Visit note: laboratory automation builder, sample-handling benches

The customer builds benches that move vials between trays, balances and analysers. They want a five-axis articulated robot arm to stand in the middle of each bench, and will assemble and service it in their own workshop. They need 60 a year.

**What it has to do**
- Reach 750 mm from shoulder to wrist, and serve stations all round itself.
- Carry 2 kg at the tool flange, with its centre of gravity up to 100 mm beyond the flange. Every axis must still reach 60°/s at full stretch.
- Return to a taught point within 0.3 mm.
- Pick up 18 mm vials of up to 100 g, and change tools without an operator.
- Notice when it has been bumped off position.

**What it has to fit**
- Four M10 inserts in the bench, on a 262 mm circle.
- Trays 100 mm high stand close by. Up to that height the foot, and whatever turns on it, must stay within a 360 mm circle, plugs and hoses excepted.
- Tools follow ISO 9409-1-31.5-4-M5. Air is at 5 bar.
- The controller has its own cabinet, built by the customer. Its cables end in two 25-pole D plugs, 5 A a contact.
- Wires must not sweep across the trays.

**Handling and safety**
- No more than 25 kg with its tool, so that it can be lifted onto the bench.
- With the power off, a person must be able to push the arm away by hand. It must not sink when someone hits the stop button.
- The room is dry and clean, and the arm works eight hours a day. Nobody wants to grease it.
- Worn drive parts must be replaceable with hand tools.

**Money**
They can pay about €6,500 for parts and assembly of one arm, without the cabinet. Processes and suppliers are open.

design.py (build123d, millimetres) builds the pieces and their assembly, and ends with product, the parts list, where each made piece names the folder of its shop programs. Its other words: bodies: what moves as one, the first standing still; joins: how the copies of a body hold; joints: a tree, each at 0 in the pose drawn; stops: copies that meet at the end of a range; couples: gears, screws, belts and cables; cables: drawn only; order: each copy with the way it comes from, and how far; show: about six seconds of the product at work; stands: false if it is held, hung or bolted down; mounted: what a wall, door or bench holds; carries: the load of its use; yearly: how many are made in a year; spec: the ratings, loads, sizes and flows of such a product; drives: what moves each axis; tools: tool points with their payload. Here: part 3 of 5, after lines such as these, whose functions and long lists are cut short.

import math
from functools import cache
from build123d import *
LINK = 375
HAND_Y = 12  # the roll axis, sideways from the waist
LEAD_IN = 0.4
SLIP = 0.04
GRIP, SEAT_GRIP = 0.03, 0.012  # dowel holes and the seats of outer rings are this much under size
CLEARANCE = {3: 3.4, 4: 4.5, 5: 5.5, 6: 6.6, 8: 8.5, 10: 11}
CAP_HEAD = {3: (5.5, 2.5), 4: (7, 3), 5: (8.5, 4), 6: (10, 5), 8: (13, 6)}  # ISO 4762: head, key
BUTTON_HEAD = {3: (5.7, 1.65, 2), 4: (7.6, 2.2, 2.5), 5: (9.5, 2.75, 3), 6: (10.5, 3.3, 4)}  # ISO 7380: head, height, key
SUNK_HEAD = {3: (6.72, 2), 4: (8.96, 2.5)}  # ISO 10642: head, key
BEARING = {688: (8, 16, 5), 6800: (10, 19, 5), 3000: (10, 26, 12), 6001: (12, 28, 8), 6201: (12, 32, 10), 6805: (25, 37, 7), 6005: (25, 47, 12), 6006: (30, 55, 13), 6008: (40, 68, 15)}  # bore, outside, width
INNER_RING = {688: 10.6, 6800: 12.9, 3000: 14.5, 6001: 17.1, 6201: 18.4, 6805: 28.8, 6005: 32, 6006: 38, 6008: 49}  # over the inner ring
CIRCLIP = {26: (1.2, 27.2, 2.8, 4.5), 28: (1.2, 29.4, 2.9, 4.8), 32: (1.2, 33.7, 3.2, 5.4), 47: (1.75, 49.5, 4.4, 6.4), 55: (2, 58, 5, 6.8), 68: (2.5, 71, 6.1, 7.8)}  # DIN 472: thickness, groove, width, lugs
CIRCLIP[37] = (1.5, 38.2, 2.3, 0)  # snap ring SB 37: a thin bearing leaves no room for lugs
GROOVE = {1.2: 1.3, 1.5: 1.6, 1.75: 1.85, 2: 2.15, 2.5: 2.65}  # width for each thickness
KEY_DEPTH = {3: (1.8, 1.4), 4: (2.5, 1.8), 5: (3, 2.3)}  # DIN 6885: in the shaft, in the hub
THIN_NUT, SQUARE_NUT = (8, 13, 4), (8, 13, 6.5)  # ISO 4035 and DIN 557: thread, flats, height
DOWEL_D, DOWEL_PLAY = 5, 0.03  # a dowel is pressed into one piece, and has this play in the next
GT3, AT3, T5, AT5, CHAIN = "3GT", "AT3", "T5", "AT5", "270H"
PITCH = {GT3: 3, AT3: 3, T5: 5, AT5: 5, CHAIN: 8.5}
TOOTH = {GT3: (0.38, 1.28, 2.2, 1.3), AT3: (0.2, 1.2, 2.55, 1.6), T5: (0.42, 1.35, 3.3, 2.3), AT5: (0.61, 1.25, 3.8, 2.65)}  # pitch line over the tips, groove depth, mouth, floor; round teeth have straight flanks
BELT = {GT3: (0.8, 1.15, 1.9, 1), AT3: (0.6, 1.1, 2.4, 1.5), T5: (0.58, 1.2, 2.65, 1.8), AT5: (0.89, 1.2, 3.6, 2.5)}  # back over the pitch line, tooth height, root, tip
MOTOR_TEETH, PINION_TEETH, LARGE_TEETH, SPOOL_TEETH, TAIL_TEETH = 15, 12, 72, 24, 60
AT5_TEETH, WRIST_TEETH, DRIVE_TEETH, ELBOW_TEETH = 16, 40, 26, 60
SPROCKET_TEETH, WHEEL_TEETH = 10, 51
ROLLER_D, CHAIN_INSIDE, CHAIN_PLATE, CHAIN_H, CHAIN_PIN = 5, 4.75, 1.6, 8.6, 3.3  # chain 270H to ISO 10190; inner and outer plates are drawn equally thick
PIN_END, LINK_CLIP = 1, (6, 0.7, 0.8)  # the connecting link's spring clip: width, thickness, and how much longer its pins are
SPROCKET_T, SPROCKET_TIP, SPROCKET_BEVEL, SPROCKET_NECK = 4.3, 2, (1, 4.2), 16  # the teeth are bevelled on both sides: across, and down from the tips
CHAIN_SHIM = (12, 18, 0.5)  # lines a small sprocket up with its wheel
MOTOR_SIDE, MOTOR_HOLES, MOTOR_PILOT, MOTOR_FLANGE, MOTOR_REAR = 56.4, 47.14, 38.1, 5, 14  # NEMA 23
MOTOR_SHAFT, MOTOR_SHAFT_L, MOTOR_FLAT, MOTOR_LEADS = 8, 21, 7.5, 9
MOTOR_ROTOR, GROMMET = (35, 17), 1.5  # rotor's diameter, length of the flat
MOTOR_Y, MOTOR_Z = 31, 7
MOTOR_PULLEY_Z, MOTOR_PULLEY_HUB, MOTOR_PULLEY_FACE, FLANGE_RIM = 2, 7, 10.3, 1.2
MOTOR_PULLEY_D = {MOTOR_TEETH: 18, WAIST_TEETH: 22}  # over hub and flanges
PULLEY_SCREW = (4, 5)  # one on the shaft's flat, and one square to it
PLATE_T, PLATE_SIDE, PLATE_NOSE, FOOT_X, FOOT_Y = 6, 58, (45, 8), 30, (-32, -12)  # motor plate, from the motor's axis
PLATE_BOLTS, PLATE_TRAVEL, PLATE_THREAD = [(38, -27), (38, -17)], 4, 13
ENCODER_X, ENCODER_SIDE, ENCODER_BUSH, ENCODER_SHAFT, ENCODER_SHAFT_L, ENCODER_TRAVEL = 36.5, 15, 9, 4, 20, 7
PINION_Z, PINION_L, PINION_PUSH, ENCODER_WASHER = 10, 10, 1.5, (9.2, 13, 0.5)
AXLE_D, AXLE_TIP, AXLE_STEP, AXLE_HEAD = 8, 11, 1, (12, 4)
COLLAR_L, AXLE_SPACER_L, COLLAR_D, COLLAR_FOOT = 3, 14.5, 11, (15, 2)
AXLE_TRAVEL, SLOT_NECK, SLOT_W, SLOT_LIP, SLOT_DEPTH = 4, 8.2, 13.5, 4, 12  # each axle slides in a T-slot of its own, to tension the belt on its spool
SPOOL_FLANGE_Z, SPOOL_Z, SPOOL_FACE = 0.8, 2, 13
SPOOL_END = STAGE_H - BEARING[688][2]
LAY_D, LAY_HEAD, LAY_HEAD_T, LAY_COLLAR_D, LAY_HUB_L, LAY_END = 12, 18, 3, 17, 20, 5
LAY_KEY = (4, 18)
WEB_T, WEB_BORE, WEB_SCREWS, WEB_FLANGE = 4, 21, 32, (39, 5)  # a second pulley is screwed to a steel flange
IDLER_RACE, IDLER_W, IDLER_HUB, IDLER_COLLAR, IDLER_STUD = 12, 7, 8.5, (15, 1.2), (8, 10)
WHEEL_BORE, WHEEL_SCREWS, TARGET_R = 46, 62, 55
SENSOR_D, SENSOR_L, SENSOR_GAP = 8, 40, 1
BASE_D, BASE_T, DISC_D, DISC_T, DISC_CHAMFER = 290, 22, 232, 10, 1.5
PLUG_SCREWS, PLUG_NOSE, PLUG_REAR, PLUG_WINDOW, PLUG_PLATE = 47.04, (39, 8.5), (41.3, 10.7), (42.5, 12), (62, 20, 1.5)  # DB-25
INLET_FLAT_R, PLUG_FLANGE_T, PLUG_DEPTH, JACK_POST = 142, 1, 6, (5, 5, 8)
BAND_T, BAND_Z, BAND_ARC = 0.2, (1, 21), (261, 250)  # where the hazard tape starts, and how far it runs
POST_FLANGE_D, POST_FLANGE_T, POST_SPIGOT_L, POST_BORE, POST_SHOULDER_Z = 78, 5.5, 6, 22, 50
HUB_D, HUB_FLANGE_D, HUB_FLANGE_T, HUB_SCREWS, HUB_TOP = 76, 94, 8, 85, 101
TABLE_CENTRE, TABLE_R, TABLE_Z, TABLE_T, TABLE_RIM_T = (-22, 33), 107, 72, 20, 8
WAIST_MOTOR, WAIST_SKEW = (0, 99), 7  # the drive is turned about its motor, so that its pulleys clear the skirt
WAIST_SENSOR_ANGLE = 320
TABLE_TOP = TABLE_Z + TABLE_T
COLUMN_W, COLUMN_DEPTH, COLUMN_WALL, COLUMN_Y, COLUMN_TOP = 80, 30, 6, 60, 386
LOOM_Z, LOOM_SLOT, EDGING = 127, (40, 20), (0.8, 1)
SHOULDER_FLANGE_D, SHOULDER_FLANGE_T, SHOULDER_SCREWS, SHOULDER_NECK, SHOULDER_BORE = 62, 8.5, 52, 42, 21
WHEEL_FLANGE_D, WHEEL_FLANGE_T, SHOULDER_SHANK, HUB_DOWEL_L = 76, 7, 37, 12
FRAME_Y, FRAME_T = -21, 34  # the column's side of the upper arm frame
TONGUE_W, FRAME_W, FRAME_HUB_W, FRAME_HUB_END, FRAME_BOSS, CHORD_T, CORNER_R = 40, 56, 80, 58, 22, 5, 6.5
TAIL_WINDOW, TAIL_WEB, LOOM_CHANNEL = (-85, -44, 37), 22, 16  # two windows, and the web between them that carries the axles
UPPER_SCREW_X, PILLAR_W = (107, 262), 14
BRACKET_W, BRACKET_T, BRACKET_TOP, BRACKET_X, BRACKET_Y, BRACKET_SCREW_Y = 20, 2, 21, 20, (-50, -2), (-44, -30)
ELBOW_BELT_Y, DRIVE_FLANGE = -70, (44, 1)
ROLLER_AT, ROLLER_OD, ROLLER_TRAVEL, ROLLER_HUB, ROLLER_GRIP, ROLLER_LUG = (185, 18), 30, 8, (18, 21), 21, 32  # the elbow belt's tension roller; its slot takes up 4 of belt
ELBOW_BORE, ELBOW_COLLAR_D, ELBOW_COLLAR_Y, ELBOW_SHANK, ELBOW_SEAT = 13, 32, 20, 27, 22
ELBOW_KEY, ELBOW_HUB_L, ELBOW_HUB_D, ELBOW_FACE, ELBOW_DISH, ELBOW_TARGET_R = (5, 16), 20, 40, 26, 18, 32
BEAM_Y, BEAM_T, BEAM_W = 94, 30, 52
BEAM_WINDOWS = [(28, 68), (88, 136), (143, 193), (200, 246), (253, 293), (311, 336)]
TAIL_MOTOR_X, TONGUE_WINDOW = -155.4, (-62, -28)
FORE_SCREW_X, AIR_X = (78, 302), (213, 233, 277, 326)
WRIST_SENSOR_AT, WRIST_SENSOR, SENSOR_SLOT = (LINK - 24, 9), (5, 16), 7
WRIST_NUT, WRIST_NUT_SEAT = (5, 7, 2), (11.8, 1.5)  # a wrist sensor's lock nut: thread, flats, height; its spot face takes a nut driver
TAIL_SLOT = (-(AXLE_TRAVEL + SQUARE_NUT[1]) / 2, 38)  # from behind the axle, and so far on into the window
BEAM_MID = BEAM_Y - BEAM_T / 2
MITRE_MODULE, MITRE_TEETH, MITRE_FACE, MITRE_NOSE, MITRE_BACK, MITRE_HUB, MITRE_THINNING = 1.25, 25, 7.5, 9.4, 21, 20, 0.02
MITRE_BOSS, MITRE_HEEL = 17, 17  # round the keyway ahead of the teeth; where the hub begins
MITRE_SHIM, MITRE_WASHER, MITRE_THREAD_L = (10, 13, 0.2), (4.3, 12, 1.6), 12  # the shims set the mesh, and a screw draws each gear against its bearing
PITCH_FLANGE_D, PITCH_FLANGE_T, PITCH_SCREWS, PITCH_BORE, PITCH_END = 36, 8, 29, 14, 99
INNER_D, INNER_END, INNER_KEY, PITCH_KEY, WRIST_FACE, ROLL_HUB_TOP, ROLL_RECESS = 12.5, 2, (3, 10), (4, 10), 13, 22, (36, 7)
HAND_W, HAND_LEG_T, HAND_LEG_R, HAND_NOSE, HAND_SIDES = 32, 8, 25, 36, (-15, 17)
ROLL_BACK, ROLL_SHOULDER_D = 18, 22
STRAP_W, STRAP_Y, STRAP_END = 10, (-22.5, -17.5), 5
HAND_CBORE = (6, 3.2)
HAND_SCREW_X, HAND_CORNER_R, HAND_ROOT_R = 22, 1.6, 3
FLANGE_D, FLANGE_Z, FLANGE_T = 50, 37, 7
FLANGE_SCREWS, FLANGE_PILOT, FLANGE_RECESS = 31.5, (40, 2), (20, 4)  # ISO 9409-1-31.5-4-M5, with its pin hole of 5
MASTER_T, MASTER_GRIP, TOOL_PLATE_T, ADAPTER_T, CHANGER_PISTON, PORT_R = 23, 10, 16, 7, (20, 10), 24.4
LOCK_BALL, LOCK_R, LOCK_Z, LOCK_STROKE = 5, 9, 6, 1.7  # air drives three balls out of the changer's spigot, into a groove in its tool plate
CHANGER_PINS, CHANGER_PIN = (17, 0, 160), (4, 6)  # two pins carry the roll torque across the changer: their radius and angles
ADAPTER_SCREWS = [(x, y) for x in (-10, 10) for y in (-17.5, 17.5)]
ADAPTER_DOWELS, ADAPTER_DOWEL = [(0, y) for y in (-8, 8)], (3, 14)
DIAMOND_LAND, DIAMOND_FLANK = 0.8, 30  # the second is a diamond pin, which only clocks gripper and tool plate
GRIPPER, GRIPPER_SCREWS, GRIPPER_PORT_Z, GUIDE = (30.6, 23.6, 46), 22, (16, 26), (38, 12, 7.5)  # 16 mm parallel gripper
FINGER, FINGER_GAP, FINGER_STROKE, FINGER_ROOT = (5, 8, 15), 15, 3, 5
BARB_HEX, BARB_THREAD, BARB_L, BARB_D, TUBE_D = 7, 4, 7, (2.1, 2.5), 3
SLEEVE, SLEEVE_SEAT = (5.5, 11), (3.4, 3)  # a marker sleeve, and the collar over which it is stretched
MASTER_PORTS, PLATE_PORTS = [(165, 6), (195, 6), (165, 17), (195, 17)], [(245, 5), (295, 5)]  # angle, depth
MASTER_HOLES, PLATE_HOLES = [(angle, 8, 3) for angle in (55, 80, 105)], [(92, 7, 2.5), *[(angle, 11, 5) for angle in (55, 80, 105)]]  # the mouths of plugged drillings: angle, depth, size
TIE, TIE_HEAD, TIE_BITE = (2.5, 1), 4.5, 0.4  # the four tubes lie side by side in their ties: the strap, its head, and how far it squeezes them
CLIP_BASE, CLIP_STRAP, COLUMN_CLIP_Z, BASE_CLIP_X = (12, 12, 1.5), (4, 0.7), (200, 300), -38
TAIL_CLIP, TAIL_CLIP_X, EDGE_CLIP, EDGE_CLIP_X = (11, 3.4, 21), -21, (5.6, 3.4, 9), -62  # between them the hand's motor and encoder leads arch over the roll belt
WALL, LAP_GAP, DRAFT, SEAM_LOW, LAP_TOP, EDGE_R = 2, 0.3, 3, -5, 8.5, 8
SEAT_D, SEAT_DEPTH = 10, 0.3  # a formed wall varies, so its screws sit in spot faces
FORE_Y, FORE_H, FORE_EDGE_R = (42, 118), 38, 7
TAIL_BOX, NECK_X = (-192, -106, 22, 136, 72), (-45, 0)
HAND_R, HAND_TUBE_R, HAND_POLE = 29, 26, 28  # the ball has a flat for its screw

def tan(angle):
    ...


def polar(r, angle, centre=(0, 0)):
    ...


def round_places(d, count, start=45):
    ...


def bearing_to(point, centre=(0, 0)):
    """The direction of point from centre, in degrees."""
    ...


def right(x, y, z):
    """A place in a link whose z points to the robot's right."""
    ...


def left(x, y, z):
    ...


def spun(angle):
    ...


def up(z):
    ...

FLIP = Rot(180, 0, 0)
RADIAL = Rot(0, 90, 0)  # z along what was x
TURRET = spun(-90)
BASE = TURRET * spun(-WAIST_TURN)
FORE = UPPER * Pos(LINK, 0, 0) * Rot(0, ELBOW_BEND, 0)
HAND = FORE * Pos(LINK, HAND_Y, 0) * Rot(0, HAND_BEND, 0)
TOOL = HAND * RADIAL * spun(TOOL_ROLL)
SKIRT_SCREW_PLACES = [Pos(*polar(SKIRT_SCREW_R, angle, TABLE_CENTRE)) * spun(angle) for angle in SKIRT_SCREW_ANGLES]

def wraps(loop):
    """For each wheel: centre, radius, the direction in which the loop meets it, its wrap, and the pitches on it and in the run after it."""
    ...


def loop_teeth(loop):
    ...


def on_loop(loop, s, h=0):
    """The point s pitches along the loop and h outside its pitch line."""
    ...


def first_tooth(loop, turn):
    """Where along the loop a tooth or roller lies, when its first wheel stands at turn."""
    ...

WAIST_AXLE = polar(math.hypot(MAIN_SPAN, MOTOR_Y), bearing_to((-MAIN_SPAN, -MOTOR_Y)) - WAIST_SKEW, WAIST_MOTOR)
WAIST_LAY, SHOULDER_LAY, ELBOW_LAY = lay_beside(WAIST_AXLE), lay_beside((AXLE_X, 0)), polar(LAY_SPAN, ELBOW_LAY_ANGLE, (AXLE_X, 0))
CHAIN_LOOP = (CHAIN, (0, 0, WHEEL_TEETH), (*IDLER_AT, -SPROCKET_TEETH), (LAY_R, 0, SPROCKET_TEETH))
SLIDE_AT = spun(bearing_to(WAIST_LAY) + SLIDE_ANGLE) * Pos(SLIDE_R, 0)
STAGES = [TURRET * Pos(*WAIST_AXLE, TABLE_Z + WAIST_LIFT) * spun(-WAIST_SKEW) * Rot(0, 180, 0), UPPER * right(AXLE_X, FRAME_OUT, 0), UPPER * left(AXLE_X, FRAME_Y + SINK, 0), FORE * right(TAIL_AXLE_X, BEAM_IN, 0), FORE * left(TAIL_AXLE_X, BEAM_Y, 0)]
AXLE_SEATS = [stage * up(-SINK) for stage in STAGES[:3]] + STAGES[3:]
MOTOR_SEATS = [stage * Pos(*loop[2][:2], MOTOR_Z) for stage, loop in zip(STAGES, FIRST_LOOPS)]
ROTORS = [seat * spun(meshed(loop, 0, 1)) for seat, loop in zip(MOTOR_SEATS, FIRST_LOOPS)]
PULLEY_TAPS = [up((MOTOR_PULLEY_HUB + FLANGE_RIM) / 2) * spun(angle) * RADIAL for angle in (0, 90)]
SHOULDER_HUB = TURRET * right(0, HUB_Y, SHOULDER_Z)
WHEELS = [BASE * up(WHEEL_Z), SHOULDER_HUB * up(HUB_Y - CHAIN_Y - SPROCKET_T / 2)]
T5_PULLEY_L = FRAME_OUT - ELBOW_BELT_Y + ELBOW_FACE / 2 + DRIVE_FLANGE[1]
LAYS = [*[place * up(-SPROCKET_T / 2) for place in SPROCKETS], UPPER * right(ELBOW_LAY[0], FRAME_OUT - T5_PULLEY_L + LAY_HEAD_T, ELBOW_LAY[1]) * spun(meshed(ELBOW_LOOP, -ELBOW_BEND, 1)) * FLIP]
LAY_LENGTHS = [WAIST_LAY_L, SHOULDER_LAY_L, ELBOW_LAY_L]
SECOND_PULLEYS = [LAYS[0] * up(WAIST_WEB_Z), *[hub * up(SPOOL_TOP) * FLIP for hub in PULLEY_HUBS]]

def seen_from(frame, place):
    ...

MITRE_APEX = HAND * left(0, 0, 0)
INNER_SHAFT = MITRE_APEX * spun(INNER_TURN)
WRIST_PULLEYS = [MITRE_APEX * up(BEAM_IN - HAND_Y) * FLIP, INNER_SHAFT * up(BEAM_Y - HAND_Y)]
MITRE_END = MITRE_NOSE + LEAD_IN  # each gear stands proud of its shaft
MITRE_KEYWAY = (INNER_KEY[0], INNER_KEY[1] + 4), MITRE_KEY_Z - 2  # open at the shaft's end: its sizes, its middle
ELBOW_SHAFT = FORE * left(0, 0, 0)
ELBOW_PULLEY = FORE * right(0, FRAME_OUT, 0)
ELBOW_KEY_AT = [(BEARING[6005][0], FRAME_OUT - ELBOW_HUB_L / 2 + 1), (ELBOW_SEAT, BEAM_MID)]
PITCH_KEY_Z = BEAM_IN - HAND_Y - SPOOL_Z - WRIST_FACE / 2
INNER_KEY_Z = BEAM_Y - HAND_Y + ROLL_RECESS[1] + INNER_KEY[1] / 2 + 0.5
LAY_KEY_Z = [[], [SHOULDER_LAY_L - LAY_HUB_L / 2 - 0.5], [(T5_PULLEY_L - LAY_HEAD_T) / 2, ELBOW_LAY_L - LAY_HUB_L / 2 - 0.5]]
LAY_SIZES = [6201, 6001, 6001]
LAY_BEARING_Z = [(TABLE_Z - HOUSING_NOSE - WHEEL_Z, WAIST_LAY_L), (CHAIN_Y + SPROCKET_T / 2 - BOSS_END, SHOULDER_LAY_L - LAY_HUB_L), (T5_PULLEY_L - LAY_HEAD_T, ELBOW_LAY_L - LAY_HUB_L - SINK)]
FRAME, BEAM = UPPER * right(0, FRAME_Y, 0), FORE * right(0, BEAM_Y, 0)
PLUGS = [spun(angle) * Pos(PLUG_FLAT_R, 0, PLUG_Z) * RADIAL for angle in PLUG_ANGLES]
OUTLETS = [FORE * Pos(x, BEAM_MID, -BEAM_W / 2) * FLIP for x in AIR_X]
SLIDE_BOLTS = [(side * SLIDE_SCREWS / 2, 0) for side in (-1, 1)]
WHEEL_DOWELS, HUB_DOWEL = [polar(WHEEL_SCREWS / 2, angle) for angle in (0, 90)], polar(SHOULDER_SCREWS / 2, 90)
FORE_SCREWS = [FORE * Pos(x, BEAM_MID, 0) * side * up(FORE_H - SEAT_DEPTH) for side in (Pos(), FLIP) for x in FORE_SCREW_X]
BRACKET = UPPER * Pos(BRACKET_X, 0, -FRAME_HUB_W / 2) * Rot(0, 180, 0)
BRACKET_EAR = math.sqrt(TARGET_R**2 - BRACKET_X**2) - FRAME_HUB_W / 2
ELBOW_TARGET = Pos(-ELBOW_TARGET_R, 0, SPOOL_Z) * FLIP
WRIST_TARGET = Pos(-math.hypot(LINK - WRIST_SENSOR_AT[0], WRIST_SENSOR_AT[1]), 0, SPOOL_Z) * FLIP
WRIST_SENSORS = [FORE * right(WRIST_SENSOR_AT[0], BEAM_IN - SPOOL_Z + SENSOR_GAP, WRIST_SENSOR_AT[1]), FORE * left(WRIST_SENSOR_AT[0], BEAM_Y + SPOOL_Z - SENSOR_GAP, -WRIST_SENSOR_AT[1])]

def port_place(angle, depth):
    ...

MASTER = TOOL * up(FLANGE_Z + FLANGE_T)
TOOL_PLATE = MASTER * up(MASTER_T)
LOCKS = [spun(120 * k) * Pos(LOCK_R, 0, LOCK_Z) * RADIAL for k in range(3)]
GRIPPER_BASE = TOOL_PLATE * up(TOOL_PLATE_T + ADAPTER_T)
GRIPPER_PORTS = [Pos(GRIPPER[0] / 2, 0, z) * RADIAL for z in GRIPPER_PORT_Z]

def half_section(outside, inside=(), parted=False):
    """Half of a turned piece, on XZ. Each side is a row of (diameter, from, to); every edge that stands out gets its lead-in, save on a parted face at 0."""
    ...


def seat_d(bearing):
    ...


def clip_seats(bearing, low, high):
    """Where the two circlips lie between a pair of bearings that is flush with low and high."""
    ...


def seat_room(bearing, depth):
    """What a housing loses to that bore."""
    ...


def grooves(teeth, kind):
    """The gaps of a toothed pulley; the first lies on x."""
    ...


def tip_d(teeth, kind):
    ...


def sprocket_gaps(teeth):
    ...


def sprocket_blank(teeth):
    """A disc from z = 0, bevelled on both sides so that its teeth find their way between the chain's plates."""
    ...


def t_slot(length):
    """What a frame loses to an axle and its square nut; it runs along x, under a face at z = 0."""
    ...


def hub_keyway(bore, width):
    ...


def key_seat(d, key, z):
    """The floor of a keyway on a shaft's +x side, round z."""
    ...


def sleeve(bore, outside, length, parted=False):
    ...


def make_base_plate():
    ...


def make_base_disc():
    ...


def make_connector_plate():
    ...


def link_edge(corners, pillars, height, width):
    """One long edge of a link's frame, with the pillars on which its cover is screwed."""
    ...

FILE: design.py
def make_forearm_beam():
    tail = TAIL_MOTOR_X + FOOT_X
    edge = link_edge([(tail, TONGUE_W / 2), (NECK_X[0], TONGUE_W / 2), (NECK_X[0] / 2, BEAM_W / 2), (LINK, BEAM_W / 2)], FORE_SCREW_X, FORE_H - WALL, BEAM_W)
    with BuildPart() as beam:
        with BuildSketch() as plan:
            with BuildLine():
                Polyline(*edge[::-1], *[(x, -z) for x, z in edge])
                CenterArc((LINK, 0), BEAM_W / 2, -90, 180)
            make_face()
            fillet(plan.vertices().filter_by(lambda v: abs(v.Y) != FORE_H - WALL and tail < v.X < LINK - 1), CORNER_R)
            for x0, x1 in BEAM_WINDOWS:
                with Locations(((x0 + x1) / 2, 0)):
                    RectangleRounded(x1 - x0, BEAM_W - 2 * CHORD_T, CORNER_R, mode=Mode.SUBTRACT)
            with Locations((TONGUE_WINDOW[0], 0)):
                RectangleRounded(TONGUE_WINDOW[1] - TONGUE_WINDOW[0], TONGUE_W - 2 * CHORD_T - 2, CORNER_R, align=(Align.MIN, Align.CENTER), mode=Mode.SUBTRACT)
            Circle(ELBOW_SEAT / 2, mode=Mode.SUBTRACT)
            add(hub_keyway(ELBOW_SEAT, ELBOW_KEY[0]), mode=Mode.SUBTRACT)
        extrude(amount=BEAM_T)
        with Locations(*[seen_from(BEAM, stage) * Pos(TAIL_SLOT[0] + TAIL_SLOT[1] / 2, 0) for stage in STAGES[3:]]):
            add(t_slot(TAIL_SLOT[1]), mode=Mode.SUBTRACT)
        with Locations((LINK, 0)):
            add(seat_room(6805, BEAM_T), mode=Mode.SUBTRACT)
        for sensor in WRIST_SENSORS:
            with Locations(seen_from(BEAM, sensor * up(SENSOR_GAP - SPOOL_Z))):
                CounterBoreHole(WRIST_SENSOR[0] / 2, WRIST_NUT_SEAT[0] / 2, WRIST_NUT_SEAT[1])
            with BuildSketch(Plane(seen_from(BEAM, sensor * up(-WRIST_SENSOR[1])))):  # the way of its lead
                with Locations((-10, 0)):
                    SlotCenterToCenter(20, SENSOR_SLOT)
            extrude(amount=-BEAM_T, mode=Mode.SUBTRACT)
        with Locations(*[seen_from(BEAM, seat * Pos(*at, -MOTOR_Z)) for seat in MOTOR_SEATS[3:] for at in PLATE_BOLTS]):
            Hole(5 / 2, 10)
        with Locations(*[seen_from(BEAM, place) for place in FORE_SCREWS]):
            Hole(4 / 2, WALL + 8)
        with Locations(*[seen_from(BEAM, place) for place in OUTLETS]):
            Hole(5 / 2, CHORD_T + 1)
    return beam.part


# Wrist and hand: z of the two coaxial shafts starts where the two axes meet
def make_pitch_shaft():
    bore, outside, width = BEARING[6800]
    low, face, end = MITRE_BACK + width, MITRE_BACK + HAND_LEG_T, PITCH_END - HAND_Y
    with BuildPart() as shaft:
        steps = [(outside - SLIP, low, face), (PITCH_FLANGE_D, face, face + PITCH_FLANGE_T), (BEARING[6805][0], face + PITCH_FLANGE_T, end)]
        revolve(half_section(steps, [(PITCH_BORE, low, end - width), (seat_d(6800), end - width, end)]), Axis.Z)
        extrude(key_seat(BEARING[6805][0], PITCH_KEY, PITCH_KEY_Z), bore, mode=Mode.SUBTRACT)
        with Locations(*[(x, y, face + PITCH_FLANGE_T) for x, y in round_places(PITCH_SCREWS, 4)]):
            Hole(3 / 2, PITCH_FLANGE_T)
    return shaft.part


def make_pitch_spacer(stock=0):
    """Gauged and ground like the waist's."""
    return sleeve(BEARING[6805][0] + 0.1, INNER_RING[6805] - 0.3, BEAM_T - 2 * BEARING[6805][2] + stock)


def gear_end():
    """What a shaft loses to its mitre gear's key and screw."""
    with BuildPart() as room:
        extrude(key_seat(BEARING[6800][0], *MITRE_KEYWAY), INNER_KEY[0])
        with Locations(up(MITRE_END + MITRE_THREAD_L / 2)):
            Cylinder(4 / 2, MITRE_THREAD_L)
    return room.part


def make_inner_shaft():
    bore, _, width = BEARING[6800]
    far, nut = PITCH_END - HAND_Y - width, BEAM_Y - HAND_Y + ROLL_HUB_TOP
    with BuildPart() as shaft:
        steps = [(bore, MITRE_END, MITRE_BACK + width), (INNER_D, MITRE_BACK + width, far), (bore, far, nut - 2.5), (8, nut - 2.5, nut + THIN_NUT[2] + INNER_END)]
        revolve(half_section(steps), Axis.Z)
        extrude(key_seat(bore, INNER_KEY, INNER_KEY_Z), bore, mode=Mode.SUBTRACT)
        add(gear_end(), mode=Mode.SUBTRACT)
    return shaft.part


def make_roll_collar():
    return sleeve(BEARING[6800][0] + 0.1, INNER_RING[6800], BEAM_Y + ROLL_RECESS[1] - PITCH_END, parted=True)


def hand_plan():
    """x is the roll axis and y the pitch axis."""
    back, face = HAND_SIDES[1], MITRE_BACK + HAND_LEG_T
    with BuildSketch() as plan:
        strap = [(ROLL_BACK, STRAP_Y[1]), (-STRAP_END, STRAP_Y[1]), (-STRAP_END, WALL - HAND_POLE), (STRAP_END, WALL - HAND_POLE), (2 * STRAP_END, STRAP_Y[0]), (HAND_NOSE, STRAP_Y[0])]
        Polygon(*strap, (HAND_NOSE, back), (HAND_LEG_R, back), (HAND_LEG_R, face), (-HAND_LEG_R, face), (-HAND_LEG_R, MITRE_BACK), (ROLL_BACK, MITRE_BACK), align=None)
        for at, r in (((ROLL_BACK, MITRE_BACK), HAND_ROOT_R), (strap[0], HAND_CORNER_R)):
            fillet(plan.vertices().sort_by_distance(at)[0], r)
    return plan.sketch


def strap_plan():
    """Where the hand is only as wide as the strap that carries its outer shell."""
    with BuildSketch() as plan:
        Polygon((-HAND_NOSE, 0), (-HAND_NOSE, -HAND_NOSE), (HAND_NOSE, -HAND_NOSE), (HAND_NOSE, HAND_SIDES[0]), (ROLL_BACK, HAND_SIDES[0]), (ROLL_BACK, 0), align=None)
    return plan.sketch


def roll_groove():
    """For the circlip ahead of the roll bearing: diameter, from, to."""
    _, outside, width = BEARING[3000]
    thickness, d, *_ = CIRCLIP[outside]
    wall = MITRE_BACK + width + thickness
    return d, wall - GROOVE[thickness], wall


def make_hand_body():
    back, face = HAND_SIDES[1], MITRE_BACK + HAND_LEG_T
    with BuildPart() as body:
        extrude(hand_plan(), HAND_W / 2, both=True)
        with BuildSketch(Plane.XZ.offset(-back)):
            Rectangle(2 * HAND_NOSE, HAND_NOSE)
            Circle(HAND_LEG_R, mode=Mode.SUBTRACT)
        extrude(amount=-face, mode=Mode.SUBTRACT)
        for side in (1, -1):
            extrude(up(side * STRAP_W / 2) * strap_plan(), HAND_W, dir=(0, 0, side), mode=Mode.SUBTRACT)
        for d, low, high in ((ROLL_SHOULDER_D, ROLL_BACK, MITRE_BACK), (seat_d(3000), MITRE_BACK, HAND_NOSE), roll_groove()):
            with Locations(RADIAL * up((low + high) / 2)):
                Cylinder(d / 2, high - low, mode=Mode.SUBTRACT)
        with Locations(RADIAL * up(HAND_NOSE - LEAD_IN / 2)):
            Cone(seat_d(3000) / 2, seat_d(3000) / 2 + LEAD_IN, LEAD_IN, mode=Mode.SUBTRACT)
        with Locations(left(0, face, 0)):
            Hole(seat_d(6800) / 2, HAND_LEG_T + 1)
            with GridLocations(2 * HAND_SCREW_X, 0, 2, 1):
                Hole(3 / 2, HAND_LEG_T)
        with Locations(right(0, MITRE_BACK, 0)):
            with Locations(*round_places(PITCH_SCREWS, 4)):
                CounterBoreHole(CLEARANCE[3] / 2, HAND_CBORE[0] / 2, HAND_CBORE[1], HAND_LEG_T)
        with Locations(right(0, WALL - HAND_POLE, 0)):  # the key for the inner shaft's screw passes through it
            Hole(4 / 2, HAND_POLE + STRAP_Y[1])
    return body.part


def make_tool_flange():
    (bore, _, width), (pilot, height), top = BEARING[3000], FLANGE_PILOT, FLANGE_Z + FLANGE_T
    with BuildPart() as flange:
        steps = [(bore, MITRE_END, MITRE_BACK + width), (INNER_RING[3000], MITRE_BACK + width, FLANGE_Z), (FLANGE_D, FLANGE_Z, top), (pilot - SLIP / 2, top, top + height)]
        floor = top + height - FLANGE_RECESS[1]
        revolve(half_section(steps, [(0, MITRE_END, floor), (FLANGE_RECESS[0], floor, top + height)]), Axis.Z)
        add(gear_end(), mode=Mode.SUBTRACT)
        with Locations(*round_places(FLANGE_SCREWS, 4)):
            Hole(5 / 2)
        with Locations((FLANGE_SCREWS / 2, 0)):
            Hole(DOWEL_D / 2)
    return flange.part

def make_gripper_adapter():
    with BuildPart() as adapter:
        revolve(half_section([(FLANGE_D, 0, ADAPTER_T)]), Axis.Z)
        with Locations(*ADAPTER_SCREWS):
            Hole(CLEARANCE[4] / 2)
        with Locations(*ADAPTER_DOWELS):
            Hole((ADAPTER_DOWEL[0] - GRIP) / 2)
        with Locations(FLIP):
            with GridLocations(GRIPPER_SCREWS, 0, 2, 1):
                CounterSinkHole(CLEARANCE[4] / 2, SUNK_HEAD[4][0] / 2, counter_sink_angle=90)
    return adapter.part


# Standard parts
def socket_head(outline, key, depth):
    """A screw from its half section, with the hexagon for its key."""
    with BuildPart() as screw:
        with BuildSketch(Plane.XZ):
            Polygon(*outline, align=None)
        revolve(axis=Axis.Z)
        with BuildSketch(Plane.XY.offset(max(z for _, z in outline))):
            RegularPolygon(key / 2, 6, major_radius=False)
        extrude(amount=-depth, mode=Mode.SUBTRACT)
    return screw.part


def shank(d, length):
    return [(0, -length), (0.4 * d, -length), (d / 2, 0.1 * d - length)]


@cache
def make_cap_screw(d, length):
    head, key = CAP_HEAD[d]
    return socket_head([*shank(d, length), (d / 2, 0), (head / 2, 0), (head / 2, 0.9 * d), (head / 2 - 0.1 * d, d), (0, d)], key, 0.55 * d)


@cache
def make_button_screw(d, length):
    head, height, key = BUTTON_HEAD[d]
    crown = [(head / 2, 0.15 * height), (0.45 * head, 0.45 * height), (0.35 * head, 0.8 * height), (0.62 * key, height)]
    return socket_head([*shank(d, length), (d / 2, 0), (head / 2, 0), *crown, (0, height)], key, 0.6 * height)


@cache
def make_sunk_screw(d, length):
    head, key = SUNK_HEAD[d]
    return socket_head([*shank(d, length), (d / 2, (d - head) / 2), (head / 2, 0), (0, 0)], key, 0.4 * d)


@cache
def make_set_screw(d, length):
    return socket_head([*shank(d, length), (d / 2, 0), (0, 0)], d / 2, 0.4 * min(d, length))


@cache
def make_hex_nut(d, flats, height):
    with BuildPart() as nut:
        with BuildSketch():
            RegularPolygon(flats / 2, 6, major_radius=False)
            Circle(d / 2, mode=Mode.SUBTRACT)
        extrude(amount=height)
    return nut.part


@cache
def make_square_nut():
    d, flats, height = SQUARE_NUT
    with BuildPart() as nut:
        Box(flats, flats, height, align=(Align.CENTER, Align.CENTER, Align.MIN))
        Hole(d / 2)
    return nut.part


@cache
def make_washer(bore, outside, thickness):
    with BuildPart() as washer:
        with BuildSketch():
            Circle(outside / 2)
            Circle(bore / 2, mode=Mode.SUBTRACT)
        extrude(amount=thickness)
    return washer.part


@cache
def make_pin(d, length):
    with BuildPart() as pin:
        revolve(half_section([(d, 0, length)]), Axis.Z)
    return pin.part


def make_diamond_pin(d, length, shank):
    """Round where it is pressed in; each end bears on two lands that face along x, and is relieved between them."""
    end, r = (length - shank) / 2, (d - DOWEL_PLAY) / 2
    waist = DIAMOND_LAND / 2 + math.sqrt(r**2 - DIAMOND_LAND**2 / 4) * tan(DIAMOND_FLANK)
    with BuildPart() as pin:
        revolve(half_section([(2 * r, 0, end), (d, end, end + shank), (2 * r, end + shank, length)]), Axis.Z)
        for z in (0, end + shank):
            with BuildSketch(Plane.XY.offset(z)):
                Circle(d)
                Polygon((waist / tan(DIAMOND_FLANK), 0), (0, waist), (-waist / tan(DIAMOND_FLANK), 0), (0, -waist), align=None, mode=Mode.SUBTRACT)
            extrude(amount=end, mode=Mode.SUBTRACT)
    return pin.part


@cache
def make_key(width, length):
    with BuildPart() as key:
        with BuildSketch(Plane.YZ):
            SlotOverall(length, width, rotation=90)
        extrude(amount=width)
    return key.part


@cache
def make_inner_ring(size):
    bore, _, width = BEARING[size]
    with BuildPart() as ring:
        revolve(half_section([(INNER_RING[size], 0, width)], [(bore, 0, width)]), Axis.Z)
    return ring.part


@cache
def make_outer_ring(size):
    """With its balls and both seals, which lie a little below its faces."""
    _, outside, width = BEARING[size]
    land = (INNER_RING[size] + outside) / 2
    with BuildPart() as ring:
        revolve(half_section([(outside, 0, width)], [(land, 0, 0.3), (INNER_RING[size] + 0.1, 0.3, width - 0.3), (land, width - 0.3, width)]), Axis.Z)
    return ring.part


@cache
def make_circlip(bore):
    thickness, groove, width, lug = CIRCLIP[bore]
    r, taper = groove / 2, 0.2 * width * bool(lug)
    with BuildPart() as clip:
        with BuildSketch():
            Circle(r)
            with Locations((0, -taper)):
                Circle(r - width + taper, mode=Mode.SUBTRACT)
            if lug:
                with Locations(*[polar(r - 0.55 * lug, side * 22 - 90) for side in (-1, 1)]):
                    Circle(0.45 * lug)
                    Circle(1, mode=Mode.SUBTRACT)
            Rectangle(groove / 6, groove, align=(Align.CENTER, Align.MAX), mode=Mode.SUBTRACT)
        extrude(amount=thickness)
    return clip.part


# Motors, encoders and sensors
def motor_block(top, length):
    """A length of a stepper's body, with the room for its screws in the corners."""
    with BuildPart() as block:
        with BuildSketch(Plane.XY.offset(top)):
            Rectangle(MOTOR_SIDE, MOTOR_SIDE)
            with PolarLocations(MOTOR_HOLES / math.sqrt(2) + 5, 4, 45):
                SlotCenterToCenter(10, CAP_HEAD[5][0] + 1.1, mode=Mode.SUBTRACT)
        extrude(amount=-length)
    return block.part


@cache
def make_stepper_caps(length):
    with BuildPart() as caps:
        with BuildSketch() as flange:
            Rectangle(MOTOR_SIDE, MOTOR_SIDE)
            chamfer(flange.vertices(), 4)
            with GridLocations(MOTOR_HOLES, MOTOR_HOLES, 2, 2):
                Circle(5.1 / 2, mode=Mode.SUBTRACT)
        extrude(amount=-MOTOR_FLANGE)
        Cylinder(MOTOR_PILOT / 2, 1.6, align=(Align.CENTER, Align.CENTER, Align.MIN))
        Hole(MOTOR_SHAFT / 2 + 0.1)
        add(motor_block(MOTOR_REAR - length, MOTOR_REAR))
        with Locations((MOTOR_SIDE / 2, 0, MOTOR_LEADS - length)):
            Box(2 * GROMMET, 10, 6)
    return caps.part


@cache
def make_stepper_stator(length):
    with BuildPart() as stator:
        add(motor_block(-MOTOR_FLANGE, length - MOTOR_FLANGE - MOTOR_REAR))
        Hole(MOTOR_ROTOR[0] / 2 + 0.1)
    return stator.part


@cache
def make_stepper_rotor(length):
    low, high = MOTOR_REAR - length + 0.1, -MOTOR_FLANGE - 0.1
    with BuildPart() as rotor:
        revolve(half_section([(MOTOR_ROTOR[0], low, high), (MOTOR_SHAFT, high, MOTOR_SHAFT_L)]), Axis.Z)
        with Locations((MOTOR_FLAT - MOTOR_SHAFT / 2, 0, MOTOR_SHAFT_L)):
            Box(MOTOR_SHAFT, MOTOR_SHAFT, MOTOR_ROTOR[1], align=(Align.MIN, Align.CENTER, Align.MAX), mode=Mode.SUBTRACT)
    return rotor.part


@cache
def make_motor_pulley(teeth):
    d, low = MOTOR_PULLEY_D[teeth], MOTOR_PULLEY_HUB + FLANGE_RIM
    top = low + MOTOR_PULLEY_FACE
    with BuildPart() as pulley:
        steps = [(d, 0, low), (tip_d(teeth, GT3), low, top), (d, top, top + FLANGE_RIM)]
        revolve(half_section(steps, [(MOTOR_SHAFT, 0, top + FLANGE_RIM)]), Axis.Z)
        extrude(up(low) * grooves(teeth, GT3), MOTOR_PULLEY_FACE, mode=Mode.SUBTRACT)
        with Locations(*[place * up(d / 2) for place in PULLEY_TAPS]):
            Hole(PULLEY_SCREW[0] / 2, d / 2)
    return pulley.part


@cache
def make_encoder_body():
    with BuildPart() as body:
        Box(ENCODER_SIDE, ENCODER_SIDE, ENCODER_SIDE, align=(Align.CENTER, Align.CENTER, Align.MAX))
        Cylinder(ENCODER_BUSH / 2, PLATE_T + 3, align=(Align.CENTER, Align.CENTER, Align.MIN))
        with Locations(up(PLATE_T + 3)):
            Hole(ENCODER_SHAFT / 2 + 0.03, PLATE_T + 3)
    return body.part


def make_encoder_shaft():
    return make_pin(ENCODER_SHAFT, ENCODER_SHAFT_L)


@cache
def make_encoder_pinion():
    """It slips on and is bonded with retaining compound, so that no press force goes through the encoder."""
    with BuildPart() as pinion:
        revolve(half_section([(tip_d(PINION_TEETH, GT3), 0, PINION_L)], [(ENCODER_SHAFT + SLIP, 0, PINION_L)]), Axis.Z)
        extrude(grooves(PINION_TEETH, GT3), PINION_L, mode=Mode.SUBTRACT)
    return pinion.part


@cache
def make_sensor(d, length):
    """Its face lies on z = 0, and its lead leaves at the lower end."""
    with BuildPart() as sensor:
        revolve(half_section([(d, -length, 0)]), Axis.Z)
    return sensor.part


# Belts, chains and their small wheels
@cache
def make_belt(loop, width, turn=0):
    """With its teeth in the gaps of its first wheel, which stands at turn."""
    kind, first = loop[0], first_tooth(loop, turn)
    back, height, root, tip = BELT[kind]
    land, parts = -TOOTH[kind][0] + 0.03, wraps(loop)
    with BuildPart() as part:
        with BuildSketch():
            with BuildLine():
                arcs = [CenterArc(centre, abs(r + back), math.degrees(meets) + 180 * (r < 0), -math.degrees(turn)) for centre, r, meets, turn, *_ in parts]
                for arc, ahead in zip(arcs, arcs[1:] + arcs[:1]):
                    Line(arc @ 1, ahead @ 0)
            make_face()
            tooth = [(-root / 2, land), (-tip / 2, land - height), (tip / 2, land - height), (root / 2, land)]
            Polygon(*[on_loop(loop, first + k + u / PITCH[kind], h) for k in range(loop_teeth(loop)) for u, h in tooth][::-1], align=None, mode=Mode.SUBTRACT)
        extrude(amount=width / 2, both=True)
    return part.part


def make_chain(turn):
    """Inner and outer links in turn, round sprocket, idler and wheel; the one that closes it carries a spring clip."""
    pins = [on_loop(CHAIN_LOOP, first_tooth(CHAIN_LOOP, turn) + k) for k in range(loop_teeth(CHAIN_LOOP))]
    links = [Pos((a + b) / 2) * spun(bearing_to(tuple(b - a))) for a, b in zip(pins, pins[1:] + pins[:1])]
    outside, (width, thickness, longer), closing = CHAIN_INSIDE / 2 + 2 * CHAIN_PLATE, LINK_CLIP, len(links) // 4 * 2 + 1
    with BuildPart() as part:
        for side in (-1, 1):
            for k in (0, 1):
                with BuildSketch(Plane.XY.offset(side * (CHAIN_INSIDE / 2 + (k + 0.5) * CHAIN_PLATE))) as plates:
                    with Locations(*links[k::2]):
                        SlotCenterToCenter(PITCH[CHAIN], CHAIN_H - 0.6 - 0.6 * k)
                extrude(plates.sketch, CHAIN_PLATE / 2, both=True)
        with Locations(*pins):
            Cylinder(ROLLER_D / 2, CHAIN_INSIDE)
            Cylinder(CHAIN_PIN / 2, 2 * (outside + PIN_END))
        with BuildSketch(Plane.XY.offset(outside)):
            with Locations(links[closing]):
                SlotCenterToCenter(PITCH[CHAIN], width)
                Rectangle(2 * PITCH[CHAIN], 1, align=(Align.MIN, Align.CENTER), mode=Mode.SUBTRACT)
        extrude(amount=thickness)
        with Locations(*pins[closing : closing + 2]):
            Cylinder(CHAIN_PIN / 2, outside + PIN_END + longer, align=(Align.CENTER, Align.CENTER, Align.MIN))
    return part.part


@cache
def make_idler_wheel():
    with BuildPart() as wheel:
        with Locations(up(-SPROCKET_T / 2)):
            add(sprocket_blank(SPROCKET_TEETH))
        extrude(sprocket_gaps(SPROCKET_TEETH), SPROCKET_T, both=True, mode=Mode.SUBTRACT)
        Cylinder(SPROCKET_NECK / 2, IDLER_W)
        Hole(IDLER_RACE / 2 + 0.03)
    return wheel.part


@cache
def make_idler_hub():
    """The stud, with a socket for its key."""
    (d, thickness), side = IDLER_COLLAR, IDLER_W / 2 + 0.1
    with BuildPart() as hub:
        steps = [(d, -side - thickness, -side), (IDLER_RACE, -side, side), (d, side, IDLER_HUB), (IDLER_STUD[0], IDLER_HUB, IDLER_HUB + IDLER_STUD[1])]
        revolve(half_section(steps), Axis.Z)
        with BuildSketch(Plane.XY.offset(-side - thickness)):
            RegularPolygon(5 / 2, 6, major_radius=False)
        extrude(amount=4, mode=Mode.SUBTRACT)
    return hub.part


def make_elbow_drive_pulley():
    """Its shaft's head lies in a counterbore."""
    (d, rim), top = DRIVE_FLANGE, T5_PULLEY_L - 1
    with BuildPart() as pulley:
        steps = [(d, 0, rim), (tip_d(DRIVE_TEETH, T5), rim, top - rim), (d, top - rim, top), (LAY_COLLAR_D, top, T5_PULLEY_L)]
        revolve(half_section(steps, [(LAY_HEAD + 1, 0, LAY_HEAD_T), (LAY_D, LAY_HEAD_T, T5_PULLEY_L)]), Axis.Z)
        extrude(up(rim) * grooves(DRIVE_TEETH, T5), top - 2 * rim, mode=Mode.SUBTRACT)
        extrude(hub_keyway(LAY_D, LAY_KEY[0]), T5_PULLEY_L, mode=Mode.SUBTRACT)
    return pulley.part


def make_roller_tyre():
    return sleeve(ROLLER_HUB[0] + 0.06, ROLLER_OD, ELBOW_FACE)


def make_roller_hub():
    """Its bolt's head lies in a counterbore."""
    (race, collar), low, high = ROLLER_HUB, SPOOL_Z - 0.1, SPOOL_Z + ELBOW_FACE + 0.1
    with BuildPart() as hub:
        bores = [(AXLE_D + 0.2, 0, ROLLER_GRIP), (CAP_HEAD[8][0] + 1, ROLLER_GRIP, T5_PULLEY_L)]
        revolve(half_section([(collar, 0, low), (race, low, high), (collar, high, T5_PULLEY_L)], bores), Axis.Z)
    return hub.part


@cache
def make_mitre_gear():
    """The apex of its pitch cone is the origin, and a tooth lies on x."""
    m, cone = MITRE_MODULE, MITRE_MODULE * MITRE_TEETH / math.sqrt(2)
    shrink, base = 1 - MITRE_FACE / cone, cone * math.cos(math.radians(20))
    involute = lambda r: math.sqrt(max(r * r / base / base - 1, 0)) - math.acos(min(base / r, 1))
    back = lambda h: Vector((cone + h) / math.sqrt(2), 0, (cone - h) / math.sqrt(2))
    half = lambda h: ((math.pi * m / 4 - MITRE_THINNING) / cone + involute(cone) - involute(cone + h)) * (cone + h)
    flank = [back(h * m) + Vector(0, half(h * m), 0) for h in (-1.5, -0.6, -0.3, 0, 0.3, 0.6, 0.9)]
    outline = flank + [Vector(p.X, -p.Y, p.Z) for p in flank[::-1]]
    root, hub, end = back(-1.25 * m), MITRE_HUB / 2, MITRE_BACK - MITRE_SHIM[2]
    with BuildPart() as gear:
        with BuildSketch(Plane.XZ):
            nose = [(0, MITRE_NOSE), (MITRE_BOSS / 2, MITRE_NOSE), (MITRE_BOSS / 2, root.Z * shrink), (root.X * shrink, root.Z * shrink)]
            corners = [*nose, (root.X, root.Z), (root.X + root.Z - MITRE_HEEL, MITRE_HEEL), (hub, MITRE_HEEL), (hub, end - 0.5)]
            Polygon(*corners, (MITRE_SHIM[1] / 2 + 1, end - 0.5), (MITRE_SHIM[1] / 2 + 1, end), (0, end), align=None)
        revolve(axis=Axis.Z)
        with PolarLocations(0, MITRE_TEETH):
            add(Solid.make_loft([Wire.make_polygon([p * scale for p in outline]) for scale in (0.995, shrink)], ruled=True))
        Hole(BEARING[6800][0] / 2)
        extrude(hub_keyway(BEARING[6800][0], INNER_KEY[0]), end, mode=Mode.SUBTRACT)
    return gear.part


# Connectors, air fittings and the tool
def make_connector(male):
    with BuildPart() as plug:
        with BuildSketch():
            RectangleRounded(12.5, 53, 1.5)
            with GridLocations(0, PLUG_SCREWS, 1, 2):
                Circle(3.1 / 2, mode=Mode.SUBTRACT)
        extrude(amount=PLUG_FLANGE_T)
        for size, way in ((PLUG_REAR, -1), (PLUG_NOSE, 1)):
            with BuildSketch() as shell:
                Trapezoid(*size, 80, rotation=90)
                fillet(shell.vertices(), 2.5)
            extrude(amount=way * PLUG_DEPTH)
        with BuildSketch(Plane.XY.offset(PLUG_DEPTH)):
            if male:
                offset(shell.sketch, -0.4)
            for count, x in ((13, 1.42), (12, -1.42)):
                with Locations((x, 0)):
                    with GridLocations(0, 2.77, 1, count):
                        Circle(0.5, mode=Mode.SUBTRACT if male else Mode.ADD)
        extrude(amount=PLUG_FLANGE_T - PLUG_DEPTH, mode=Mode.SUBTRACT)
    return plug.part


@cache
def make_jack_post():
    flats, height, length = JACK_POST
    with BuildPart() as post:
        with BuildSketch():
            RegularPolygon(flats / 2, 6, major_radius=False)
        extrude(amount=height)
        revolve(half_section([(3, -length, 0)]), Axis.Z)
        with Locations(up(height)):
            Hole(2.8 / 2, height - 1)  # 4-40 UNC, for the plug's lock screw
    return post.part


@cache
def make_cable_clip(size):
    """A tie on a self-adhesive base; the loom runs along its y."""
    (width, height, reach), (strap, thickness) = size, CLIP_STRAP
    with BuildPart() as clip:
        Box(*CLIP_BASE, align=(Align.CENTER, Align.CENTER, Align.MIN))
        with BuildSketch(Plane.XZ):
            Rectangle(strap, reach, align=(Align.CENTER, Align.MIN))
            with Locations((0, reach)):
                SlotOverall(width + 2 * thickness, height + 2 * thickness)
                SlotOverall(width, height, mode=Mode.SUBTRACT)
        extrude(amount=strap / 2, both=True)
    return clip.part


@cache
def make_tube_tie():
    (strap, thickness), opening = TIE, TUBE_D - TIE_BITE
    with BuildPart() as tie:
        with BuildSketch():
            SlotCenterToCenter(3 * TUBE_D, opening + 2 * thickness)
            SlotCenterToCenter(3 * TUBE_D, opening, mode=Mode.SUBTRACT)
        extrude(amount=strap / 2, both=True)
        with Locations((TUBE_D, opening / 2)):
            Box(TIE_HEAD, TIE_HEAD, TIE_HEAD, align=(Align.CENTER, Align.MIN, Align.CENTER))
    return tie.part


def make_slot_edging():
    (length, height), (wall, lip) = LOOM_SLOT, EDGING
    with BuildPart() as edging:
        for z, thickness, over in ((-wall, wall, lip), (0, COLUMN_WALL, 0), (COLUMN_WALL, wall, lip)):
            with BuildSketch(Plane.XY.offset(z)):
                SlotOverall(length + 2 * over, height + 2 * over)
                SlotOverall(length - 2 * wall, height - 2 * wall, mode=Mode.SUBTRACT)
            extrude(amount=thickness)
    return edging.part


@cache
def make_barb(body=3, tail=0, collar=0):
    """An M5 hose barb on a hexagon of that length; a union has a second barb beyond its thread, and may have a collar for a sleeve."""
    thread, (stem, ridge) = BARB_THREAD + 2 * bool(tail), BARB_D
    nipple = lambda root, way: [(stem / 2, root), (stem / 2, root + way * BARB_L / 2), (ridge / 2, root + way * BARB_L / 2), (stem / 2 - 0.1, root + way * BARB_L)]
    with BuildPart() as barb:
        with BuildSketch():
            RegularPolygon(BARB_HEX / 2, 6, major_radius=False)
        extrude(amount=body)
        with BuildSketch(Plane.XZ):
            Polygon((0, -thread - tail), *nipple(-thread, -1)[::-1] * bool(tail), (5 / 2 - LEAD_IN, -thread), (5 / 2, LEAD_IN - thread), (5 / 2, body), (stem / 2, body), *nipple(body + collar, 1)[1:], (0, body + collar + BARB_L), align=None)
        revolve(axis=Axis.Z)
        if collar:
            revolve(half_section([(SLEEVE_SEAT[0], 0, body + collar)]), Axis.Z)
        Hole(stem / 2 - 0.35)
    return barb.part


@cache
def make_marker_sleeve():
    return sleeve(TUBE_D, *SLEEVE)


def make_hazard_tape():
    with BuildPart() as tape:
        with BuildSketch(Plane.XZ):
            with Locations((BASE_D / 2, BAND_Z[0])):
                Rectangle(BAND_T, BAND_Z[1] - BAND_Z[0], align=Align.MIN)
        revolve(axis=Axis.Z, revolution_arc=BAND_ARC[1])
    return tape.part


def changer_half(thickness, ports, drillings):
    with BuildPart() as half:
        revolve(half_section([(FLANGE_D, 0, thickness)]), Axis.Z)
        with BuildSketch(Plane.XY):
            for port in ports:
                with Locations(spun(port[0]) * Pos(PORT_R, 0)):
                    Rectangle(FLANGE_D, FLANGE_D, align=(Align.MIN, Align.CENTER))
        extrude(amount=thickness, mode=Mode.SUBTRACT)
        with Locations(*[port_place(*port) for port in ports]):
            Hole(5 / 2, BARB_THREAD + 1)
        for angle, depth, d in drillings:
            with Locations(port_place(angle, depth)):
                Hole(d / 2, 1.5)
    return half.part


def changer_pins(z):
    r, *angles = CHANGER_PINS
    return [(*polar(r, angle), z) for angle in angles]


def make_changer_master():
    recess = FLANGE_PILOT[1] + 0.5
    with BuildPart() as master:
        add(changer_half(MASTER_T, MASTER_PORTS, MASTER_HOLES))
        Cylinder(FLANGE_PILOT[0] / 2, 2 * recess, mode=Mode.SUBTRACT)
        with Locations((FLANGE_SCREWS / 2, 0, recess - FLANGE_T)):
            add(make_pin(DOWEL_D - SLIP / 2, FLANGE_T + 1))
        with Locations(*changer_pins(MASTER_T - 1)):
            add(make_pin(CHANGER_PIN[0], CHANGER_PIN[1] + 1))
        with Locations(up(MASTER_T)):
            Cylinder(CHANGER_PISTON[0] / 2, CHANGER_PISTON[1], align=(Align.CENTER, Align.CENTER, Align.MIN))
            with Locations(*round_places(FLANGE_SCREWS, 4)):
                CounterBoreHole(CLEARANCE[5] / 2, CAP_HEAD[5][0] / 2 + 0.3, MASTER_T - MASTER_GRIP)
            with Locations(*LOCKS):
                Cylinder(LOCK_BALL / 2 + 0.02, LOCK_BALL + 2 * LOCK_STROKE + 0.2, mode=Mode.SUBTRACT)
    return master.part


@cache
def make_changer_ball():
    with BuildPart() as ball:
        Sphere(LOCK_BALL / 2)
    return ball.part


def make_changer_tool_plate():
    with BuildPart() as plate:
        add(changer_half(TOOL_PLATE_T, PLATE_PORTS, PLATE_HOLES))
        Cylinder(CHANGER_PISTON[0] / 2 + 0.02, 2 * CHANGER_PISTON[1] + 1, mode=Mode.SUBTRACT)
        with Locations(up(LOCK_Z)):
            Torus(LOCK_R, LOCK_BALL / 2 + 0.02, mode=Mode.SUBTRACT)
        with Locations(*[(x, y, TOOL_PLATE_T) for x, y in ADAPTER_SCREWS]):
            Hole(4 / 2, 7)
        with Locations(*changer_pins(0)):
            Hole(CHANGER_PIN[0] / 2 + 0.01, CHANGER_PIN[1] + 1)
        with Locations(*[(x, y, TOOL_PLATE_T) for x, y in ADAPTER_DOWELS]):
            Hole(ADAPTER_DOWEL[0] / 2, 4)
    return plate.part


def make_gripper_body():
    length, width, height = GRIPPER
    with BuildPart() as body:
        with BuildSketch() as plan:
            Rectangle(length, width)
            chamfer(plan.vertices(), 1.5)
            with GridLocations(length - 10, width, 2, 2):  # grooves for reed switches
                Rectangle(2.5, 3, mode=Mode.SUBTRACT)
        extrude(amount=height)
        with Locations(left(0, width / 2, 0.42 * height), right(0, -width / 2, 0.42 * height)):
            Box(4, 0.6 * height, 6, mode=Mode.SUBTRACT)
        with Locations(*[side(x, y * width / 2, height - z) for side, y in ((left, 1), (right, -1)) for x in (-6, 6) for z in (6, 18)]):
            Hole(3 / 2, 5)
        with Locations(FLIP):
            with GridLocations(GRIPPER_SCREWS, 0, 2, 1):
                Hole(4 / 2, 8)
            with Locations(*ADAPTER_DOWELS):
                Hole(ADAPTER_DOWEL[0] / 2, 4)
        with Locations(*GRIPPER_PORTS):
            Hole(5 / 2, BARB_THREAD + 1)
    return body.part


def make_gripper_guide():
    with BuildPart() as guide:
        Box(*GUIDE, align=(Align.CENTER, Align.CENTER, Align.MIN))
        with Locations(up(GUIDE[2])):
            Box(FINGER_GAP + 2 * (FINGER[0] + FINGER_STROKE), FINGER[1] + 0.1, 2 * FINGER_ROOT, mode=Mode.SUBTRACT)
        with Locations(up(GUIDE[2])):
            Box(FINGER_GAP, FINGER[1] + 0.1, FINGER_ROOT, align=(Align.CENTER, Align.CENTER, Align.MAX))
    return guide.part


@cache
def make_gripper_finger():
    with BuildPart() as finger:
        with Locations(up(-FINGER_ROOT)):
            Box(FINGER[0], FINGER[1], FINGER[2] + FINGER_ROOT, align=(Align.MIN, Align.CENTER, Align.MIN))
        with Locations(*[up(z) * RADIAL for z in (5, 12)]):
            Hole(3 / 2)
    return finger.part


# Where the small parts sit
def stacked(places, *heights):
    return [place * up(z) for place in places for z in heights]


def ringed(place, d, start=45):
    return [place * Pos(*at) for at in round_places(d, 4, start)]


def bearing_pair(place, size, low, high):
    return stacked([place], low, high - BEARING[size][2])


def clip_pair(place, size, low, high):
    return stacked([place], *clip_seats(size, low, high))


def key_place(shaft, d, key, z):
    return shaft * Pos(d / 2 - KEY_DEPTH[key[0]][0], 0, z)


TABLE, ELBOW_SEATS, PITCH_SEATS = TURRET * up(TABLE_Z), FRAME * Pos(LINK, 0), BEAM * Pos(LINK, 0)
SLOT_NUTS = [AXLE_SEATS[0] * spun(180 - WAIST_SKEW - bearing_to(WAIST_AXLE, WAIST_LAY)), *AXLE_SEATS[1:]]
AXLE_NUTS = [place * up(-SLOT_LIP) * FLIP for place in SLOT_NUTS]
MOTOR_PULLEYS = stacked(ROTORS, MOTOR_PULLEY_Z)
PULLEY_SCREWS = [place * tap * up(seat + PULLEY_SCREW[1]) for place in MOTOR_PULLEYS for tap, seat in zip(PULLEY_TAPS, (MOTOR_FLAT - MOTOR_SHAFT / 2, MOTOR_SHAFT / 2))]
MOTOR_SCREWS = [place for seat in MOTOR_SEATS for place in ringed(seat * FLIP * up(MOTOR_FLANGE), MOTOR_HOLES * math.sqrt(2))]
PLATE_SCREWS, RISER_SCREWS = ([MOTOR_SEATS[k] * Pos(*at, PLATE_T) for k in drives for at in PLATE_BOLTS] for drives in ((0, 1, 3, 4), (2,)))
SPOOL_BEARINGS = [place for seat, stage in zip(AXLE_SEATS, STAGES) for place in (seat * up(COLLAR_L), stage * up(SPOOL_END))]
AXLE_SPACERS = stacked(AXLE_SEATS, COLLAR_L + BEARING[688][2])
SPOOL_FLANGES = [seat * up(SPOOL_Z) * FLIP for seat in AXLE_SEATS]
CHAIN_SHIMS = [LAYS[k] * up(LAY_BEARING_Z[k][0] - CHAIN_SHIM[2]) for k in (0, 1)]
WAIST_LAY_BEARINGS, WAIST_LAY_CLIPS = (pair(LAYS[0], LAY_SIZES[0], *LAY_BEARING_Z[0]) for pair in (bearing_pair, clip_pair))
LAY_BEARINGS = [place for k in (1, 2) for place in bearing_pair(LAYS[k], LAY_SIZES[k], *LAY_BEARING_Z[k])]
LAY_CLIPS = clip_pair(LAYS[2], LAY_SIZES[2], *LAY_BEARING_Z[2])
LAY_KEYS = [key_place(lay, LAY_D, LAY_KEY, z) for lay, heights in zip(LAYS, LAY_KEY_Z) for z in heights]
LAY_NUTS = [lay * up(grip) for lay, grip in zip(LAYS, LAY_LENGTHS)]
LAY_SPACERS = [lay * up(low + BEARING[size][2]) for lay, size, (low, _) in zip(LAYS, LAY_SIZES, LAY_BEARING_Z)]
WEB_FIXINGS = [place for pulley in SECOND_PULLEYS[1:] for place in ringed(pulley * FLIP, WEB_SCREWS)]
IDLER_LOCKS = [TABLE * SLIDE_AT * Pos(*at, TABLE_T) for at in SLIDE_BOLTS]
ROLLER = FRAME * Pos(*ROLLER_AT, FRAME_T)
WAIST_BEARINGS, WAIST_CLIPS = (pair(TURRET, 6008, POST_SHOULDER_Z, HUB_TOP) for pair in (bearing_pair, clip_pair))
HUB_DOWELS = [SHOULDER_HUB * Pos(*HUB_DOWEL, SHOULDER_FLANGE_T - 1) * FLIP, *[WHEELS[1] * Pos(*at, -WHEEL_FLANGE_T) for at in WHEEL_DOWELS]]
SHOULDER_BEARINGS, SHOULDER_CLIPS = (pair(FRAME, 6006, 0, FRAME_T) for pair in (bearing_pair, clip_pair))
ELBOW_BEARINGS, ELBOW_CLIPS = (pair(ELBOW_SEATS, 6005, 0, FRAME_T) for pair in (bearing_pair, clip_pair))
PITCH_BEARINGS, PITCH_CLIPS = (pair(PITCH_SEATS, 6805, 0, BEAM_T) for pair in (bearing_pair, clip_pair))
HAND_BEARINGS = bearing_pair(MITRE_APEX, 6800, MITRE_BACK, PITCH_END - HAND_Y)
MITRES = [INNER_SHAFT, TOOL]
ELBOW_KEYS = [key_place(ELBOW_SHAFT, d, ELBOW_KEY, z) for d, z in ELBOW_KEY_AT]
PLUG_FIXINGS = [plug * Pos(0, side * PLUG_SCREWS / 2, PLUG_PLATE[2] + PLUG_FLANGE_T) for plug in PLUGS for side in (-1, 1)]
SENSOR_NUTS = [TABLE * Pos(*polar(TARGET_R, WAIST_SENSOR_ANGLE)) * FLIP, BRACKET * left(0, BRACKET_Y[1], BRACKET_EAR), BRACKET * right(0, BRACKET_Y[1] - BRACKET_T, BRACKET_EAR), FRAME * Pos(LINK - ELBOW_TARGET_R, 0) * FLIP]
SUNK_TARGETS = [ELBOW_PULLEY * ELBOW_TARGET] + [pulley * WRIST_TARGET for pulley in WRIST_PULLEYS]

HAND_FIXINGS = [MITRE_APEX * Pos(side * HAND_SCREW_X, 0, MITRE_BACK + HAND_LEG_T + WALL) for side in (-1, 1)]
BARBS = [MASTER * port_place(*port) for port in MASTER_PORTS] + [TOOL_PLATE * port_place(*port) for port in PLATE_PORTS] + [GRIPPER_BASE * port for port in GRIPPER_PORTS]
ADAPTER_PINS = [GRIPPER_BASE * Pos(*at, -(ADAPTER_T + ADAPTER_DOWEL[1]) / 2) for at in ADAPTER_DOWELS]
SPROCKET_FIXINGS = ringed(WHEELS[1] * up(SPROCKET_T), WHEEL_SCREWS)
SKIRT_FIXINGS = [TURRET * place * up(TABLE_TOP + WALL - SEAT_DEPTH) for place in SKIRT_SCREW_PLACES]
LOOM_CLIPS = [BASE * Pos(BASE_CLIP_X, 0, BASE_T) * FLIP * spun(90)] + [TURRET * left(0, COLUMN_Y + COLUMN_WALL, z) for z in COLUMN_CLIP_Z]
ARM_CLIPS = [FRAME * Pos(x, 0, FRAME_T - LOOM_CHANNEL) * spun(90) for x in UPPER_SCREW_X]
FOREARM_CLIPS = [FORE * left(x, BEAM_Y, 0) * spun(90) for x in (FORE_SCREW_X[0], (BEAM_WINDOWS[2][1] + BEAM_WINDOWS[3][0]) / 2)]
TAIL_CLIPS = [FORE * left(TAIL_CLIP_X, BEAM_Y, 0) * spun(90)]
EDGE_CLIPS = [FORE * Pos(EDGE_CLIP_X, BEAM_MID, 0) * side * up(TONGUE_W / 2) * spun(90) for side in (Pos(), FLIP)]
TUBE_TIES = [FORE * Plane((324, 54, -78), (2, 1, 3), (1, -2, 0)).location, HAND * Plane((11, -18, 79), (0, 1, 0), (2, 0, 1)).location]
OUTLET_BODY = FORE_H - BEAM_W / 2 + 3

if __name__ == "__main__":
    assembly = Compound(children=[
        BASE * make_base_plate(),  # Base plate-1
        BASE * up(BASE_T) * make_base_disc(),  # Base disc-1
        BASE * spun(BAND_ARC[0]) * make_hazard_tape(),  # Hazard tape-1
        *[BASE * place * make_connector_plate() for place in PLUGS],  # Connector plate
        BASE * PLUGS[0] * up(PLUG_PLATE[2]) * make_connector(male=True),  # Motor connector-1
        BASE * PLUGS[1] * up(PLUG_PLATE[2]) * make_connector(male=False),  # Signal connector-1
        *[BASE * place * make_jack_post() for place in PLUG_FIXINGS],  # Jack post
